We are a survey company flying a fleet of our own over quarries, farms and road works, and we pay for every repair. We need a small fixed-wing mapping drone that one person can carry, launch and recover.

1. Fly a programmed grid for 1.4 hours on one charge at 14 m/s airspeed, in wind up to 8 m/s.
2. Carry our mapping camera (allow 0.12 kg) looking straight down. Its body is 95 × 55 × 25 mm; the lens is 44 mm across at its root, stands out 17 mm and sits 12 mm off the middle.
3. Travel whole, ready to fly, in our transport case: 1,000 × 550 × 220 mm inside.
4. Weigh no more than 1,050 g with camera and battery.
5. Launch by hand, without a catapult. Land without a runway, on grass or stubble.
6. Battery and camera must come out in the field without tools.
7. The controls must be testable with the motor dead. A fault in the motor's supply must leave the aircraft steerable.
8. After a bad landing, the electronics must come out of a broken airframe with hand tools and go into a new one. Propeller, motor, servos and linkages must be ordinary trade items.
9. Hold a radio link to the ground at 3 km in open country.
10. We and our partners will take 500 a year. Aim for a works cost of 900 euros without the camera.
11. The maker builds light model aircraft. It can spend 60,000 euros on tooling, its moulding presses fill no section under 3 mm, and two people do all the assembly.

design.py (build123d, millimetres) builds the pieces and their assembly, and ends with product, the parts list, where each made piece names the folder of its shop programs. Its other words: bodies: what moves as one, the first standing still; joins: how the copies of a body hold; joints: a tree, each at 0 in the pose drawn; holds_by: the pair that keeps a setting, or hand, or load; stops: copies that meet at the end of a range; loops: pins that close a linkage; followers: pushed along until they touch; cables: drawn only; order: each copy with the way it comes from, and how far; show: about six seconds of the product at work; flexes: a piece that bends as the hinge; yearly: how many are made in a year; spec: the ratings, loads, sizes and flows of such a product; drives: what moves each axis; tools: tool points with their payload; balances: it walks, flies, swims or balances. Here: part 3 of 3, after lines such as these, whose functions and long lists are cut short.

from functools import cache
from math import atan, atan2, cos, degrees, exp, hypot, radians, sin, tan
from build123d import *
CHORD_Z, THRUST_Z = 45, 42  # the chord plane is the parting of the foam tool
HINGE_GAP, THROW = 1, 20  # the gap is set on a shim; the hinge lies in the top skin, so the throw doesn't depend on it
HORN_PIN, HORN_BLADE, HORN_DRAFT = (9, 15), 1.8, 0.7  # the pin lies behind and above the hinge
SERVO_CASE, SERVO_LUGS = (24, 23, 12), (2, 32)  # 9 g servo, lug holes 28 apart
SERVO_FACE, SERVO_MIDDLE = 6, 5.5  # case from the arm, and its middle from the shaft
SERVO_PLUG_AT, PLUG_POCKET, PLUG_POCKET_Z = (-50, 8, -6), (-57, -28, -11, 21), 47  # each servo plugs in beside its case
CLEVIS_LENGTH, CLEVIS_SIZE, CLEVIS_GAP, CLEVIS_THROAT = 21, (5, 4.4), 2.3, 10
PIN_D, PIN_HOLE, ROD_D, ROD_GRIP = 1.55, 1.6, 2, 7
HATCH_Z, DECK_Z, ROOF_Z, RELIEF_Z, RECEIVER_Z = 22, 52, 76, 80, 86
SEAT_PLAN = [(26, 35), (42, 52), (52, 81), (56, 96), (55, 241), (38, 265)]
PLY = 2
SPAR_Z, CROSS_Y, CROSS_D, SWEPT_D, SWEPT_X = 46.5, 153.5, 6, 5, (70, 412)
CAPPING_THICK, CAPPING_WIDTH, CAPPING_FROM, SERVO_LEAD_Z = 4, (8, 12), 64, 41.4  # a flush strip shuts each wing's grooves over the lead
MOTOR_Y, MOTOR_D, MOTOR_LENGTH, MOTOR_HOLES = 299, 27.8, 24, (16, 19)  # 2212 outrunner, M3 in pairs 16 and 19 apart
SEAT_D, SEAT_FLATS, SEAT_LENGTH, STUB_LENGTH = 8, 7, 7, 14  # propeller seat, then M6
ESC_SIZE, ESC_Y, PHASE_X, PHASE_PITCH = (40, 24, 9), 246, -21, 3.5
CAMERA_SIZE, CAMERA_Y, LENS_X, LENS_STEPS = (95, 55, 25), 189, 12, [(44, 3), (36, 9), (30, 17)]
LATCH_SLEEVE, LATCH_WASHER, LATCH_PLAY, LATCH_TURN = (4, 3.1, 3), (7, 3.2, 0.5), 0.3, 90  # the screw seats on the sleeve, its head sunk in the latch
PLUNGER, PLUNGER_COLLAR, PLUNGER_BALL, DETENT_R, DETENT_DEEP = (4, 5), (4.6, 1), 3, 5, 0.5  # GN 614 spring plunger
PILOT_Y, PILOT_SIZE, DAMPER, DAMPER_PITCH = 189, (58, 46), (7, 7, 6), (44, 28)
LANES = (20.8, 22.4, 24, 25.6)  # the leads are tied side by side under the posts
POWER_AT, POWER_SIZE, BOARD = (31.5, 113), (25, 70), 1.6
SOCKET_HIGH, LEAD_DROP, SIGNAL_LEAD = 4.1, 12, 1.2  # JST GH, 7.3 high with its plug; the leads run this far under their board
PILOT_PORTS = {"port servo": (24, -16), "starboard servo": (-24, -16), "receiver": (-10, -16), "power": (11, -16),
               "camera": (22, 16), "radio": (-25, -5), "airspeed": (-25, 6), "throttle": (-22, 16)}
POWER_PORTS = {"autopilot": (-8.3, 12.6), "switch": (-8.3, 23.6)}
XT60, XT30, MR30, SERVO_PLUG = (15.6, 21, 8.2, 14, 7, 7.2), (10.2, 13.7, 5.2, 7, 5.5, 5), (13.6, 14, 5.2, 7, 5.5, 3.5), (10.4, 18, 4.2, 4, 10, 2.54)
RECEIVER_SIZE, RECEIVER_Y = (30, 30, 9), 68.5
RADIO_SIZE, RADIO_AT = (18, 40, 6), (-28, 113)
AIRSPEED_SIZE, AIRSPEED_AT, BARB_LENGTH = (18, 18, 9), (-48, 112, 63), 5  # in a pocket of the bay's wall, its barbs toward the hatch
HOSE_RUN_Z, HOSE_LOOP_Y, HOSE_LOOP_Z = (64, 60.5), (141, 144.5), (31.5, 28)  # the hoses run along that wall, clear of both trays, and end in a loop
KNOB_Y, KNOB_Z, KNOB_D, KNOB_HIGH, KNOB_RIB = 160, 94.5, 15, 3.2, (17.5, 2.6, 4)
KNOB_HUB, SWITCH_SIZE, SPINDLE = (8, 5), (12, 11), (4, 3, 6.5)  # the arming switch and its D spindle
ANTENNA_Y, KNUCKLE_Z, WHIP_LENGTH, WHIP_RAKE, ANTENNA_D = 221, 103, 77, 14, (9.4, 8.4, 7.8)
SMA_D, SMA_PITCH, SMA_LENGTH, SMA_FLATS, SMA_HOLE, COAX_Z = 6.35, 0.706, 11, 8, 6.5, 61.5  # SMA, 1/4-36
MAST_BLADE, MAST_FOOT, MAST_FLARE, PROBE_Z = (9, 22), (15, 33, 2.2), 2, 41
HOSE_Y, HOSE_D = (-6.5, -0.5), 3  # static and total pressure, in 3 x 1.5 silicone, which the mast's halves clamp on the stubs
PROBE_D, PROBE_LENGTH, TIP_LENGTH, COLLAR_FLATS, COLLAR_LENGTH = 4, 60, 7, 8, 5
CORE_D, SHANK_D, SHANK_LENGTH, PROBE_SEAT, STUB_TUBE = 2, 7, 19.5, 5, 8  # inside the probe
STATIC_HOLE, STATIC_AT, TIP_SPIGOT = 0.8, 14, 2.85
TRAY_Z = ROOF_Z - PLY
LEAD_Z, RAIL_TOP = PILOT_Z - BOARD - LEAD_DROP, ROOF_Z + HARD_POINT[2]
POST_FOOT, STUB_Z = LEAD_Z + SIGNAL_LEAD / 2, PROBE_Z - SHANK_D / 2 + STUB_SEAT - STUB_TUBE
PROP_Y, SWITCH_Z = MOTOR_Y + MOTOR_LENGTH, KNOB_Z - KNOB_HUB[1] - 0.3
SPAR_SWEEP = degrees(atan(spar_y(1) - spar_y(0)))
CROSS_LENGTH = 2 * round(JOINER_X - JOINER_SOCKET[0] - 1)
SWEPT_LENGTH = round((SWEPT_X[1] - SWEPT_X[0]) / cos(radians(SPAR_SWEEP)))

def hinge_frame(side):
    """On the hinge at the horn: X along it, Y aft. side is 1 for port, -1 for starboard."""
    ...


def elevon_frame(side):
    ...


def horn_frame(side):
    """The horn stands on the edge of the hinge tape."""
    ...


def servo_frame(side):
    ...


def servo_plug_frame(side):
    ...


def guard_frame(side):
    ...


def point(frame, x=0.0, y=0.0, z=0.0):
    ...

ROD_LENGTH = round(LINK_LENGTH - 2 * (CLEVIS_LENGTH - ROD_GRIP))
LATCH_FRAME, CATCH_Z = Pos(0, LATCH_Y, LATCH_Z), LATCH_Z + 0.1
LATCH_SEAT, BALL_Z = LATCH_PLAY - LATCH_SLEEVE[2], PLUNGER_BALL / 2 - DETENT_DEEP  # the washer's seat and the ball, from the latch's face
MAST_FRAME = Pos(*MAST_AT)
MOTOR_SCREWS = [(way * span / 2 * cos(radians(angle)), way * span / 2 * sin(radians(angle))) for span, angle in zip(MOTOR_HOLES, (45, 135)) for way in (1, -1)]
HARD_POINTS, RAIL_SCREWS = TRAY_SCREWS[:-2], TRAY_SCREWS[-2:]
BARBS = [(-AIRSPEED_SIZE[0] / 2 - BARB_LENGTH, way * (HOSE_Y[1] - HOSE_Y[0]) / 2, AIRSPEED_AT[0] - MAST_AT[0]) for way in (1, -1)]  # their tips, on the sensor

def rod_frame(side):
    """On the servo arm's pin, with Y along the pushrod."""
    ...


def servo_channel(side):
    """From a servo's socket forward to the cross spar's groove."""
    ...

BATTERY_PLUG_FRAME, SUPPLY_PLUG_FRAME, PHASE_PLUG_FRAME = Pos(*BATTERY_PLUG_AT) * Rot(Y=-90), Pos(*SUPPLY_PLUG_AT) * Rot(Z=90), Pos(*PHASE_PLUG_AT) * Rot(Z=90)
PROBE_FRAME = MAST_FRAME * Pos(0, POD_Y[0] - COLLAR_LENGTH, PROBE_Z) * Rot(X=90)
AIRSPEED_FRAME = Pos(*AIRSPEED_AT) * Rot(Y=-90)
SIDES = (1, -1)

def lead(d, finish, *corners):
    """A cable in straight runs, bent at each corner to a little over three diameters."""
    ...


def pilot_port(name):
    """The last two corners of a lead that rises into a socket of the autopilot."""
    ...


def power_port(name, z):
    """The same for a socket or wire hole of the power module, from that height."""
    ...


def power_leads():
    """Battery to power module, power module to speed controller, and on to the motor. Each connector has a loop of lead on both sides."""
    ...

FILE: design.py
def signal_leads():
    """Every lead to the autopilot, and the switch's, passes one of the keeper's ties."""
    red, black, grey, orange = "red rubber", "black rubber", "grey rubber", "orange rubber"
    radio_back, radio_z, low, high = RADIO_AT[1] + RADIO_SIZE[1] / 2, TRAY_Z - 4, LEAD_Z, TRAY_Z - BOARD - LEAD_DROP
    (first, second, _, fourth), ahead, row = LANES, CROSS_Y + 2, PILOT_Y + PILOT_PORTS["power"][1]
    sensor, camera_x, camera_back, behind = point(AIRSPEED_FRAME, 5, AIRSPEED_SIZE[1] / 2, -5), PILOT_PORTS["camera"][0], CAMERA_Y + CAMERA_SIZE[1] / 2, 225
    cables = []
    for s, name in zip(SIDES, ("port servo", "starboard servo")):
        out, (x, y, z), port = -SERVO_FACE - SERVO_CASE[0], SERVO_PLUG_AT, pilot_port(name)
        loop = [(out, 0, z + 2), (out - 8, 0, z + 2), (out - 8, y + 10, z), (x, y + 10, z), (x, y + SERVO_PLUG[3], z)]
        cables.append(lead(SIGNAL_LEAD, orange, *[point(servo_frame(s), s * u, v, w) for u, v, w in loop]))
        cables.append(lead(SIGNAL_LEAD, orange, *servo_channel(s), (port[0][0], CROSS_Y, SERVO_LEAD_Z), (port[0][0], CROSS_Y - 8.5, SERVO_LEAD_Z),
                           (port[0][0], CROSS_Y - 8.5, low), *port))
    for y, run, turn, bottom, barb in zip(HOSE_Y, HOSE_RUN_Z, HOSE_LOOP_Y, HOSE_LOOP_Z, BARBS):
        stub, end = point(MAST_FRAME, 0, y, PROBE_Z - SHANK_D / 2), point(AIRSPEED_FRAME * Pos(X=BARB_LENGTH), *barb)
        cables.append(lead(HOSE_D, "clear silicone", stub, *[(stub.X, *corner) for corner in ((stub.Y, run), (turn, run), (turn, bottom), (end.Y, bottom))], end))
    return cables + [
        lead(SIGNAL_LEAD, orange, (-14, ESC_Y - ESC_SIZE[1] / 2, 61), (-14, 230, 61), (PILOT_PORTS["throttle"][0], 222, low), *pilot_port("throttle")),
        lead(1.4, red, *power_port("autopilot", high)[::-1], (25.5, 134, high), (25.5, 143, high), (second, ahead, low), (second, row, low), *pilot_port("power")),
        # the camera's lead lies in a loop behind the cradle, open to the hatch, and is plugged through the cradle's finger notch
        lead(SIGNAL_LEAD, black, (0, camera_back, 46), (0, behind, 46), (-28, behind, 46), (-28, behind, 27), (camera_x, behind, 27), (camera_x, behind, low), *pilot_port("camera")),
        lead(SIGNAL_LEAD, grey, (-RECEIVER_SIZE[0] / 2, 66, ROOF_Z + 2.5), (-first, 66, ROOF_Z + 2.5), (-first, 66, 63), (-first, 144, 63), (-first, ahead, low),
             (-first, row, low), *pilot_port("receiver")),
        lead(SIGNAL_LEAD, grey, (0, KNOB_Y, SWITCH_Z - SWITCH_SIZE[1]), (0, KNOB_Y, low), (8, row - 3.5, low), (first, row - 3.5, low), (first, ahead - 2, low),
             (POWER_AT[0] + POWER_PORTS["switch"][0], 144, high), *power_port("switch", high)),
        lead(SIGNAL_LEAD, grey, (-25, radio_back, radio_z), (-25, 141, radio_z), (-second, ahead, low), (-second, row + 4, low), *pilot_port("radio")),
        lead(SIGNAL_LEAD, grey, sensor, sensor + Vector(0, 9, 0), (-fourth, ahead, low), (-fourth, row - 5, low), (-28, row + 3, low), (-28, PILOT_Y - 1, low), *pilot_port("airspeed")),
        lead(SIGNAL_LEAD, black, (-33, radio_back, radio_z), (-33, 144, radio_z), (-33, 156, COAX_Z), (-33, ANTENNA_Y, COAX_Z), (-2.5, ANTENNA_Y, COAX_Z))]


# ---------------------------------------------------------------- product

def made(name, material, finish, **more):
    return {name: {"folder": name.lower().replace(" ", "_"), "material": material, "finish": finish, **more}}


def bought(name, sold_as, finish, material, grams, **more):
    return {name: {"bought": sold_as, "finish": finish, "material": material, "grams": grams, **more}}


def thread(male, d, pitch, x, y, z0, z1):
    return {"male": male, "d": d, "pitch": pitch, "from": [x, y, z0], "to": [x, y, z1]}


def copies(name, *numbers):
    return [f"{name}-{n}" for n in numbers]


def put(names, way=None, travel=0, **more):
    return {"put": [names] if isinstance(names, str) else names, **({"from": list(way), "travel": travel} if way else {}), **more}


def way(frame, x, y, z):
    return list(point(frame, x, y, z) - point(frame))


def mate(name, n, frame, **way_in):
    """A plug is pushed into its socket in the hand, and the pair is laid in from below."""
    return [{"group": f"{name} connector {n}", "steps": [put(f"{name} socket-{n}"), put(f"{name} plug-{n}", way(frame, 0, -1, 0), 15)]},
            put(f"@{name} connector {n}", **way_in)]


WHITE, TURQUOISE, BLACK, NYLON, YELLOW = "#eceee8 plastic", "#14b4c4 plastic", "black plastic", "white plastic", "yellow plastic"
ABOVE, BELOW, AHEAD, BEHIND = (0, 0, 1), (0, 0, -1), (0, -1, 0), (0, 1, 0)
MOTOR = "brushless outrunner motor 2212, 980 rpm/V, 11.1 V 200 W, two ball bearings"
SERVO = "micro servo 9 g, metal gears 280:1, potentiometer, 5 V 0.22 N m"
SWITCH = "sealed rotary switch 12 mm, IP67, two detented positions, 30 V 0.2 A"
DETENT = "spring plunger GN 614, 4 x 5, ball 3, 2.5 to 6 N"
WINGS = [(1, 1, "port", "Port elevon-1"), (-1, 2, "starboard", "Starboard elevon-1")]
CONNECTORS = [("Battery", 1), ("Supply", 1), ("Phase", 1), ("Servo", 1), ("Servo", 2)]
LIP = [0, SEAT_PLAN[0][1], HATCH_Z - PLY]  # the edge of the slot in the chin, which holds the hatch's tongue

product = {
    "name": "Fixed-wing mapping drone",
    "yearly": 500,
    "pieces": {
        **made("Airframe", "foam", WHITE), **made("Port elevon", "foam", WHITE), **made("Starboard elevon", "foam", WHITE),
        **made("Hatch", "foam", WHITE), **made("Camera cradle", "foam", "dark grey plastic"), **made("Battery spacer", "foam", "dark grey plastic"),
        **made("Spar filler", "foam", WHITE), **made("Spar capping", "foam", WHITE),
        **made("Nose cap", "ASA", TURQUOISE), **made("Port guard", "ASA", TURQUOISE), **made("Starboard guard", "ASA", TURQUOISE),
        **made("Tail cowl", "ASA", TURQUOISE), **made("Belly skid", "ASA", TURQUOISE),
        **{k: v for name in ("Battery tray", "Avionics tray", "Hard point", "Mast rail", "Hatch tongue") for k, v in made(name, "plywood", "plywood").items()},
        **made("Servo cover", "PET", WHITE),
        **made("Motor mount", "PA12", BLACK), **made("Catch plate", "PA12", BLACK), **made("Board keeper", "PA12", BLACK),
        **made("Knob", "PA12", BLACK), **made("Latch", "PA12", BLACK), **made("Lens ring", "PA12", BLACK), **made("Spar joiner", "PA12", BLACK),
        **made("Mast port half", "PA12", BLACK), **made("Mast starboard half", "PA12", BLACK),
        **{k: v for name in ("Probe collar", "Probe core", "Probe tip", "Hose stub") for k, v in made(name, "aluminium 6061-T6", "aluminium").items()},
        **made("Probe tube", "aluminium 7075-T6", "aluminium"),
        **made("Autopilot", "FR4", "green plastic"), **made("Power module", "FR4", "green plastic"),
        **bought("Cross spar", f"pultruded carbon fibre tube 6 x 4 x {CROSS_LENGTH}", BLACK, "carbon fibre", 9.2),
        **bought("Swept spar", f"pultruded carbon fibre tube 5 x 3.5 x {SWEPT_LENGTH}", BLACK, "carbon fibre", 5.9),
        **bought("Elevon stiffener", "pultruded carbon fibre strip 3 x 1 x 270", BLACK, "carbon fibre", 1.2),
        **bought("Hinge tape", "glass-cloth hinge tape 19 x 0.1, two strips of 310", WHITE, "fabric", 1.4),
        **bought("Cable tie", "cable tie 2.5 x 100, cut short", NYLON, "PA6", 0.12, flexible=True),
        **bought("Controller tie", "cable tie 2.5 x 200, cut short", NYLON, "PA6", 0.4, flexible=True),
        **bought("Sensor pad", "self-adhesive hook-and-loop pads 16 x 16, one pair", BLACK, "fabric", 0.5),
        **bought("Pushrod", f"stainless steel pushrod M2 x {ROD_LENGTH}, threaded at both ends", "stainless steel", "stainless steel 304", 2,
                 threads=[thread(True, ROD_D, 0.4, 0, 0, 0, 10), thread(True, ROD_D, 0.4, 0, 0, ROD_LENGTH, ROD_LENGTH - 10)]),
        **bought("Horn", "nylon control horn 15 mm, two screws", BLACK, "PA6", 0.7), **bought("Backing pad", "nylon horn back plate for foam wings, with posts", BLACK, "PA6", 1.6),
        **bought("Clevis", "nylon snap clevis M2 x 21", NYLON, "PA6", 0.35, flexible=True,
                 threads=[{"male": False, "d": ROD_D, "pitch": 0.4, "from": [0, CLEVIS_LENGTH, 0], "to": [0, CLEVIS_THROAT, 0]}]),
        **bought("Propeller", "folding propeller 8 x 6 inch, glass-filled nylon blades, balanced, aluminium yoke with pins, bore 8 with flats", "#4a524c plastic", "PA6-GF30", 9.6),
        **bought("Motor stator", MOTOR, "blackened steel", "steel", 30, threads=[thread(False, 3, 0.5, x, y, 0, 4.5) for x, y in MOTOR_SCREWS]),
        **bought("Motor rotor", MOTOR, "blackened steel", "steel", 22, threads=[thread(True, 6, 1, 0, 0, MOTOR_LENGTH + STUB_LENGTH, MOTOR_LENGTH + SEAT_LENGTH)]),
        **bought("Servo", SERVO, BLACK, "PA6", 9), **bought("Servo arm", SERVO, NYLON, "PA6", 1),
        **bought("Speed controller", "brushless speed controller 11.1 V 30 A with brake and low-voltage cut-off", BLACK, "FR4", 25),
        **bought("Battery", "lithium polymer battery 3S 11.1 V 5500 mAh with 60 A 1 s protection, thermistor and balance socket", "blue plastic", "lithium cells", 340),
        **bought("Battery strap", "hook-and-loop strap 20 x 200", BLACK, "fabric", 3),
        **bought("Battery plug", "XT60H plug, female, 30 A", YELLOW, "PA6", 3.5), **bought("Battery socket", "XT60H socket, male, 30 A", YELLOW, "PA6", 4),
        **bought("Supply plug", "XT30U plug, female, 15 A, 30 A peak", YELLOW, "PA6", 0.9), **bought("Supply socket", "XT30U socket, male, 15 A, 30 A peak", YELLOW, "PA6", 0.9),
        **bought("Phase plug", "MR30 three-pole plug, female, 15 A, 30 A peak", YELLOW, "PA6", 1.2),
        **bought("Phase socket", "MR30 three-pole socket, male, 15 A, 30 A peak", YELLOW, "PA6", 1.2),
        **bought("Servo plug", "servo plug, three poles at 2.54, keyed, 3 A", BLACK, "PA6", 0.3),
        **bought("Servo socket", "servo extension socket, three poles at 2.54, keyed, 3 A", BLACK, "PA6", 0.6),
        **bought("Camera", "compact camera 18.2 MP with optical stabiliser, own cell, memory card and trigger socket", "dark grey plastic", "ABS", 115),
        **bought("Lens window", "filter glass 37 x 1.5", "clear", "glass", 4),
        **bought("Satellite receiver", "GNSS receiver module with patch antenna and compass, 5 V 0.3 W", "#c9a27a plastic", "FR4", 12),
        **bought("Radio", "telemetry radio module 915 MHz, 5 V 0.5 W", "dark grey plastic", "FR4", 7),
        **bought("Airspeed sensor", "differential pressure sensor module MS4525DO with barbed ports, 5 V", NYLON, "FR4", 4),
        **bought("Antenna", "whip antenna 915 MHz with knuckle, SMA", BLACK, "TPE", 9,
                 threads=[thread(False, SMA_D, SMA_PITCH, 0, 0, ROOF_Z + 2 - KNUCKLE_Z, TRAY_Z + SMA_LENGTH + 0.5 - KNUCKLE_Z)]),
        **bought("Antenna socket", "SMA bulkhead socket, right angle", "brass", "brass", 3, threads=[thread(True, SMA_D, SMA_PITCH, 0, 0, SMA_LENGTH, 0)]),
        **bought("Antenna nut", "SMA nut 1/4-36", "brass", "brass", 0.4, threads=[thread(False, SMA_D, SMA_PITCH, 0, 0, 0, 2)]),
        **bought("Switch body", SWITCH, BLACK, "PA6", 2.5), **bought("Switch spindle", SWITCH, BLACK, "PA6", 0.3),
        **bought("Damper", "self-adhesive silicone gel damping pad 7 x 7 x 6, 0.037 MPa", "light blue rubber", "silicone", 0.3),
        **bought("Latch sleeve", "spacer sleeve 4 x 3.1 x 3", "brass", "brass", 0.13),
        **bought("Plunger body", DETENT, "stainless steel", "steel", 0.25), **bought("Plunger ball", DETENT, "stainless steel", "steel", 0.11),
        "Horn screw": {"bought": "TAPPING 2.2x6.5"}, "Tray screw": {"bought": "TAPPING 2.2x6.5"}, "Board screw": {"bought": "TAPPING 2.2x9.5"},
        "Mast screw": {"bought": "TAPPING 2.2x6.5", "finish": "blackened steel"}, "Motor screw": {"bought": "ISO4762 M3x6"},
        "Keeper screw": {"bought": "TAPPING 2.2x6.5"}, "Root screw": {"bought": "TAPPING 2.2x13"},
        "Latch screw": {"bought": "TAPPING 2.9x9.5"}, "Latch washer": {"bought": "ISO7089 M3"},
        **bought("Propeller washer", "shim washer DIN 988 6 x 12 x 0.5", "stainless steel", "steel", 0.3),
        "Propeller nut": {"bought": "DIN1587 M6", "finish": "blackened steel"},
    },
    "bodies": {
        "frame": ["Airframe-1"],
        "propeller": ["Motor rotor-1", "Propeller-1", "Propeller washer-1", "Propeller nut-1"],
        **{f"{name} elevon": [elevon, f"Elevon stiffener-{n}", f"Horn-{n}", f"Backing pad-{n}", *copies("Horn screw", 2 * n - 1, 2 * n)]
           for _, n, name, elevon in WINGS},
        **{f"{name} pushrod": [f"Pushrod-{n}", *copies("Clevis", 2 * n - 1, 2 * n)] for _, n, name, _ in WINGS},
        **{f"{name} servo arm": [f"Servo arm-{n}"] for _, n, name, _ in WINGS},
        "latch": ["Latch-1"],
        "detent": ["Plunger ball-1"],
        "knob": ["Switch spindle-1", "Knob-1"],
    },
    # The camera sits between the cradle's crush ribs, and the cradle between the bay's walls, under the ledge and over the hatch.
    # The hatch has no join: its tongue lies in the chin's slot and its catch plate on the latch. With the latch turned a quarter it swings
    # down and comes away; it is listed with the frame
    "joins": [
        *[[name, "Airframe-1", "glue"] for name in ("Nose cap-1", "Port guard-1", "Starboard guard-1", "Tail cowl-1", "Cross spar-1", *copies("Swept spar", 1, 2),
                                                    *copies("Spar filler", 1, 2), *copies("Spar capping", 1, 2), *copies("Servo", 1, 2), "Motor mount-1",
                                                    *copies("Hard point", *range(1, len(HARD_POINTS) + 1)), "Mast rail-1", *copies("Hinge tape", 1, 2), "Switch body-1")],
        ["Tail cowl-1", "Motor mount-1", "glue"],
        *[[f"Spar joiner-{n}", spar, "glue"] for n in (1, 2) for spar in ("Cross spar-1", f"Swept spar-{n}")],
        *[[name, elevon, "glue"] for _, n, _, elevon in WINGS for name in (f"Elevon stiffener-{n}", f"Backing pad-{n}", f"Hinge tape-{n}")],
        *[[name, "Probe collar-1", "glue"] for name in ("Probe tube-1", "Probe core-1", *copies("Hose stub", 1, 2), "Mast starboard half-1")],
        *[[name, "Hatch-1", "glue"] for name in ("Belly skid-1", "Lens ring-1", "Catch plate-1", "Hatch tongue-1")],
        ["Probe tip-1", "Probe tube-1", "glue"], ["Probe tip-1", "Probe core-1", "glue"], ["Lens window-1", "Lens ring-1", "glue"],
        ["Knob-1", "Switch spindle-1", "glue"], ["Antenna socket-1", "Avionics tray-1", "glue"], ["Plunger body-1", "Motor mount-1", "glue"],
        *[[name, "Airframe-1", "glue"] for name in copies("Servo cover", 1, 2)],
        *[[name, "Battery tray-1", "glue"] for name in ("Radio-1", "Satellite receiver-1", "Battery spacer-1")],
        *[[damper, name, "glue"] for damper in copies("Damper", 1, 2, 3, 4) for name in ("Avionics tray-1", "Autopilot-1")],
        ["Sensor pad-1", "Airframe-1", "glue"], ["Sensor pad-1", "Airspeed sensor-1", "glue"],  # the pad's two halves part by hand
        ["Propeller nut-1", "Motor rotor-1", "glue"], ["Latch screw-1", "Motor mount-1", "glue"],
        *[[f"Motor screw-{n}", "Motor stator-1", "glue"] for n in (1, 2, 3, 4)],
        *[[f"Pushrod-{n}", f"Clevis-{2 * n - 1}", "glue"] for n in (1, 2)],  # the rear clevis stays free to be turned for trim
        # Plugs are held by their sprung contacts and the strap by hook and loop; all are opened by hand
        *[[f"{name} plug-{n}", f"{name} socket-{n}", "press"] for name, n in CONNECTORS],
        ["Battery strap-1", "Battery-1", "tie"], ["Battery strap-1", "Battery tray-1", "tie"],
        ["Controller tie-1", "Speed controller-1", "tie"], ["Controller tie-1", "Motor mount-1", "tie"],
        *[[tie, "Board keeper-1", "tie"] for tie in copies("Cable tie", 1, 2, 3, 4)],
    ],

    "joints": [
        {"name": "propeller", "type": "hinge", "on": "frame", "moves": "propeller", "at": [0, PROP_Y, THRUST_Z], "axis": [0, -1, 0]},  # turning throws the blades open; with the motor braked the air folds them back
        *[joint for s, n, name, _ in WINGS for along in [way(hinge_frame(s), 1, 0, 0)] for joint in (
            {"name": f"{name} elevon", "type": "hinge", "on": "frame", "moves": f"{name} elevon", "at": list(point(hinge_frame(s))), "axis": along, "range": [-THROW, THROW],
             "flexes": f"Hinge tape-{n}"},
            {"name": f"{name} pushrod", "type": "hinge", "on": f"{name} elevon", "moves": f"{name} pushrod", "at": list(point(horn_frame(s), 0, *HORN_PIN)), "axis": along},
            {"name": f"{name} servo", "type": "hinge", "on": "frame", "moves": f"{name} servo arm", "at": list(point(servo_frame(s))), "axis": along})],
        {"name": "latch", "type": "hinge", "on": "frame", "moves": "latch", "at": list(point(LATCH_FRAME)), "axis": [0, 0, 1], "range": [0, LATCH_TURN],
         "holds_by": ["Plunger ball-1", "Latch-1"]},
        {"name": "latch detent", "type": "slide", "on": "frame", "moves": "detent", "at": list(point(LATCH_FRAME, DETENT_R, 0, BALL_Z)), "axis": [0, 0, 1], "range": [0, 0.8]},
        {"name": "arming knob", "type": "hinge", "on": "frame", "moves": "knob", "at": [0, KNOB_Y, KNOB_Z], "axis": [0, 0, -1], "range": [0, 90], "holds_by": ["Switch body-1", "Switch spindle-1"]},
    ],
    "stops": [{"joint": "latch", "at": turn, "between": ["Latch-1", "Motor mount-1"]} for turn in (0, LATCH_TURN)],
    "followers": [{"joint": "latch detent", "between": ["Plunger ball-1", "Latch-1"], "toward": -1}],
    "loops": [{"between": [f"{name} pushrod", f"{name} servo arm"], "at": list(point(rod_frame(s))), "axis": way(hinge_frame(s), 1, 0, 0)} for s, _, name, _ in WINGS],
    # At full throttle the propeller turns 9,500 rpm on 11.1 V, with 0.11 N m, 11.8 A and 6.3 N of static thrust; on a full pack 10,600 rpm,
    # with 0.137 N m, 14.6 A and 184 W. It turns clockwise, seen from behind.
    # Each servo (0.22 N m, +-45 degrees) turns its 16 mm arm, and the pushrod a 15 mm horn; the drive is listed at the elevon's hinge
    # At stall it gives the hinge 0.2 N m at neutral and 0.15 at full down throw, where the air asks 0.03. Half a turn of a clevis trims its elevon by 0.8 degrees.
    "drives": [{"joint": "propeller", "by": ["Motor stator-1", "Motor rotor-1"], "rated": 0.08, "peak": 0.12, "speed": 60000},
               *[{"joint": f"{name} elevon", "by": [f"Servo-{n}", f"Servo arm-{n}"], "rated": 0.07, "peak": 0.18, "speed": 450} for _, n, name, _ in WINGS]],
    "tools": [{"on": "Camera cradle-1", "at": [LENS_X, CAMERA_Y, HATCH_Z], "payload_kg": 0.12}],
    "balances": True,
    # The battery's XT60 feeds the power module through a 14 AWG pair. Each of the three rails has a fuse of its own, straight from the battery.
    # Motor rail, 11.1 V, 20 A: 20 A fuse, shunts, MOSFET, 16 AWG pair with XT30, 30 A speed controller, three phase leads with MR30, motor (14.6 A at most).
    # Logic rail, 5 V, 2 A: 2 A fuse and step-down; an eight-core lead takes it, the servo rail, voltage, current and the knob's state to the autopilot, which
    #   feeds the satellite receiver (serial and compass), the radio (serial; coaxial lead to the antenna) and the airspeed sensor (I2C; two hoses to the probe).
    # Servo rail, 5 V, 2 A: 2 A fuse and a second step-down, on whenever the pack is in; from the autopilot a three-core extension to each servo's plug
    #   (0.7 A each at stall).
    # The knob's switch is wired to the power module, and cuts the motor rail alone: turned back, or with its lead broken, a 1k pull-down opens the MOSFET
    #   within 50 ms, and the elevons still steer. The processor reads the knob through an open drain, and cannot arm the motor.
    # The throttle lead carries only pulses. The camera has its own cell, and a lead for its trigger.
    "cables": power_leads() + signal_leads(),
    "order": [
        put("Airframe-1"),
        put(["Switch body-1", "Switch spindle-1"], ABOVE, 30), put("Knob-1", ABOVE, 15), put([*copies("Hard point", *range(1, len(HARD_POINTS) + 1)), "Mast rail-1"], BELOW, 90),
        {"group": "carbon frame", "steps": [put("Cross spar-1"), *[step for s, n, _, _ in WINGS for step in (
            put(f"Spar joiner-{n}", (s, 0, 0), 40), put(f"Swept spar-{n}", way(Rot(Z=s * SPAR_SWEEP), s, 0, 0), 180))]]},
        put("@carbon frame", BELOW, 60),
        {"group": "drive", "steps": [
            put("Motor mount-1"), put(["Motor stator-1", "Motor rotor-1"], BEHIND, 20), put(copies("Motor screw", 1, 2, 3, 4), AHEAD, 70),
            put("Speed controller-1", AHEAD, 45), put("Controller tie-1", in_place="tied"), put(["Plunger body-1", "Plunger ball-1"], BELOW, 15)]},
        put("@drive", BELOW, 95),
        *[step for s, n, name, elevon in WINGS for step in (
            put([f"Servo-{n}", f"Servo arm-{n}"], BELOW, 40), *mate("Servo", n, servo_plug_frame(s), way=BELOW, travel=20),
            put(f"Spar filler-{n}", BELOW, 40), put(f"Spar capping-{n}", BELOW, 40), put(f"Servo cover-{n}", BELOW, 15),
            {"group": f"{name} elevon", "steps": [
                put(elevon), put([f"Elevon stiffener-{n}", f"Backing pad-{n}"], way(elevon_frame(s), 0, 0, -1), 15),
                put(f"Hinge tape-{n}", way(elevon_frame(s), 0, -1, 0.1), 20),
                put(f"Horn-{n}", way(elevon_frame(s), 0, 0, 1), 10), put(copies("Horn screw", 2 * n - 1, 2 * n), way(elevon_frame(s), 0, 0, 1), 25)]},
            put(f"@{name} elevon", path=[way(elevon_frame(s), 0, 4, 0), [0, 70, 5]]),
            {"group": f"{name} pushrod", "steps": [
                put(f"Pushrod-{n}"), *[put(f"Clevis-{k}", way(rod_frame(s), 0, end, 0), 15) for k, end in ((2 * n - 1, -1), (2 * n, 1))]]},
            put(f"@{name} pushrod", ABOVE, 20))],
        {"group": "pitot mast", "steps": [
            put("Probe collar-1"), put(copies("Hose stub", 1, 2), BELOW, 10), put("Probe core-1", AHEAD, 30), put("Probe tube-1", AHEAD, 70), put("Probe tip-1", AHEAD, 10),
            put("Mast starboard half-1", (-1, 0, 0), 15), put("Mast port half-1", (1, 0, 0), 15), put(copies("Mast screw", 1, 2, 3), (1, 0, 0), 15)]},
        put("@pitot mast", ABOVE, 20), put(copies("Root screw", 1, 2), BELOW, 90), put("Sensor pad-1", BELOW, 75), put("Airspeed sensor-1", path=[[4, 0, 0], [0, 0, -75]]),
        {"group": "avionics", "steps": [
            put("Avionics tray-1"), put("Antenna socket-1", BELOW, 20), put("Antenna nut-1", ABOVE, 15),
            put(copies("Damper", 1, 2, 3, 4), BELOW, 15), put("Autopilot-1", BELOW, 20), put("Board keeper-1", BELOW, 25), put(copies("Keeper screw", 1, 2, 3, 4), ABOVE, 15)]},
        put("@avionics", BELOW, 90), put(copies("Tray screw", 3, 4, 5, 6), BELOW, 80), put("Antenna-1", ABOVE, 30),
        {"group": "battery deck", "steps": [put("Battery tray-1"), put(["Radio-1", "Battery spacer-1"], BELOW, 30), put("Satellite receiver-1", ABOVE, 15)]},
        put("@battery deck", BELOW, 90), put(copies("Tray screw", 1, 2), BELOW, 80), put("Power module-1", BELOW, 80), put(copies("Board screw", 1, 2), BELOW, 80),
        *mate("Supply", 1, SUPPLY_PLUG_FRAME, path=[[0, -7, 0], [0, 0, -50]]), *mate("Phase", 1, PHASE_PLUG_FRAME, path=[[0, -23, 0], [0, 0, -40]]),
        *[put(tie, in_place="tied") for tie in copies("Cable tie", 1, 2, 3, 4)],
        put("Port guard-1", way(guard_frame(1), 0.5, -1, 0), 40), put("Starboard guard-1", way(guard_frame(-1), -0.5, -1, 0), 40),
        put("Nose cap-1", AHEAD, 70), put("Tail cowl-1", BEHIND, 80),
        put("Propeller-1", BEHIND, 20), put("Propeller washer-1", BEHIND, 15), put("Propeller nut-1", BEHIND, 15),
        {"group": "camera", "steps": [put("Camera cradle-1"), put("Camera-1", ABOVE, 50)]},
        put("@camera", BELOW, 60), put("Battery-1", BELOW, 80),
        # The strap is threaded through the tray beforehand, and only closed here
        put("Battery strap-1", in_place="threaded"), *mate("Battery", 1, BATTERY_PLUG_FRAME, way=BELOW, travel=45),
        {"group": "hatch", "steps": [put("Hatch-1"), put("Hatch tongue-1", ABOVE, 10), put("Lens ring-1", BELOW, 15), put("Lens window-1", ABOVE, 25),
                                     put("Catch plate-1", BELOW, 20), put("Belly skid-1", BELOW, 25)]},
        put("@hatch", turn={"at": LIP, "axis": [-1, 0, 0], "angle": 12}, path=[[0, 12, -2.5], [0, 0, -30]]),
        *[put(name, BELOW, 20) for name in ("Latch sleeve-1", "Latch-1", "Latch washer-1", "Latch screw-1")],
    ],
    "show": [{"move": {"arming knob": 90}, "seconds": 0.5},
             {"move": {"propeller": 720, "port elevon": 20, "starboard elevon": 20}, "seconds": 1, "steady": True},
             {"move": {"propeller": 2160, "port elevon": -20, "starboard elevon": -20}, "seconds": 1.5, "steady": True},
             {"move": {"propeller": 3600, "port elevon": 20, "starboard elevon": -20}, "seconds": 1.5, "steady": True},
             {"move": {"propeller": 5040, "port elevon": -20, "starboard elevon": 20}, "seconds": 1.5, "steady": True},
             {"move": {"propeller": 5760, "port elevon": 0, "starboard elevon": 0}, "seconds": 1, "steady": True}],
    # It balances at y = 166, 19% of the 233 mm mean chord and 6% ahead of the neutral point; the battery cannot slide from its place.
    "spec": {"size": [900, None, None], "grams": 940, "volts": 11.1, "watts": 34.5, "run_hours": 1.4,
             "loads": [{"on": "Propeller-1", "newtons": 8, "way": list(AHEAD)}],
             "flows": [{"of": "air", "bar": 0.002, "in": list(point(PROBE_FRAME, *mouth)), "out": list(point(MAST_FRAME, 0, y, STUB_Z + 1.5)), "bore": bore}
                       for mouth, y, bore in (((PROBE_D / 2 - 0.3, 0, PROBE_LENGTH - STATIC_AT), HOSE_Y[0], 0.4), ((0, 0, PROBE_LENGTH + TIP_LENGTH - 1), HOSE_Y[1], 0.8))]},
}
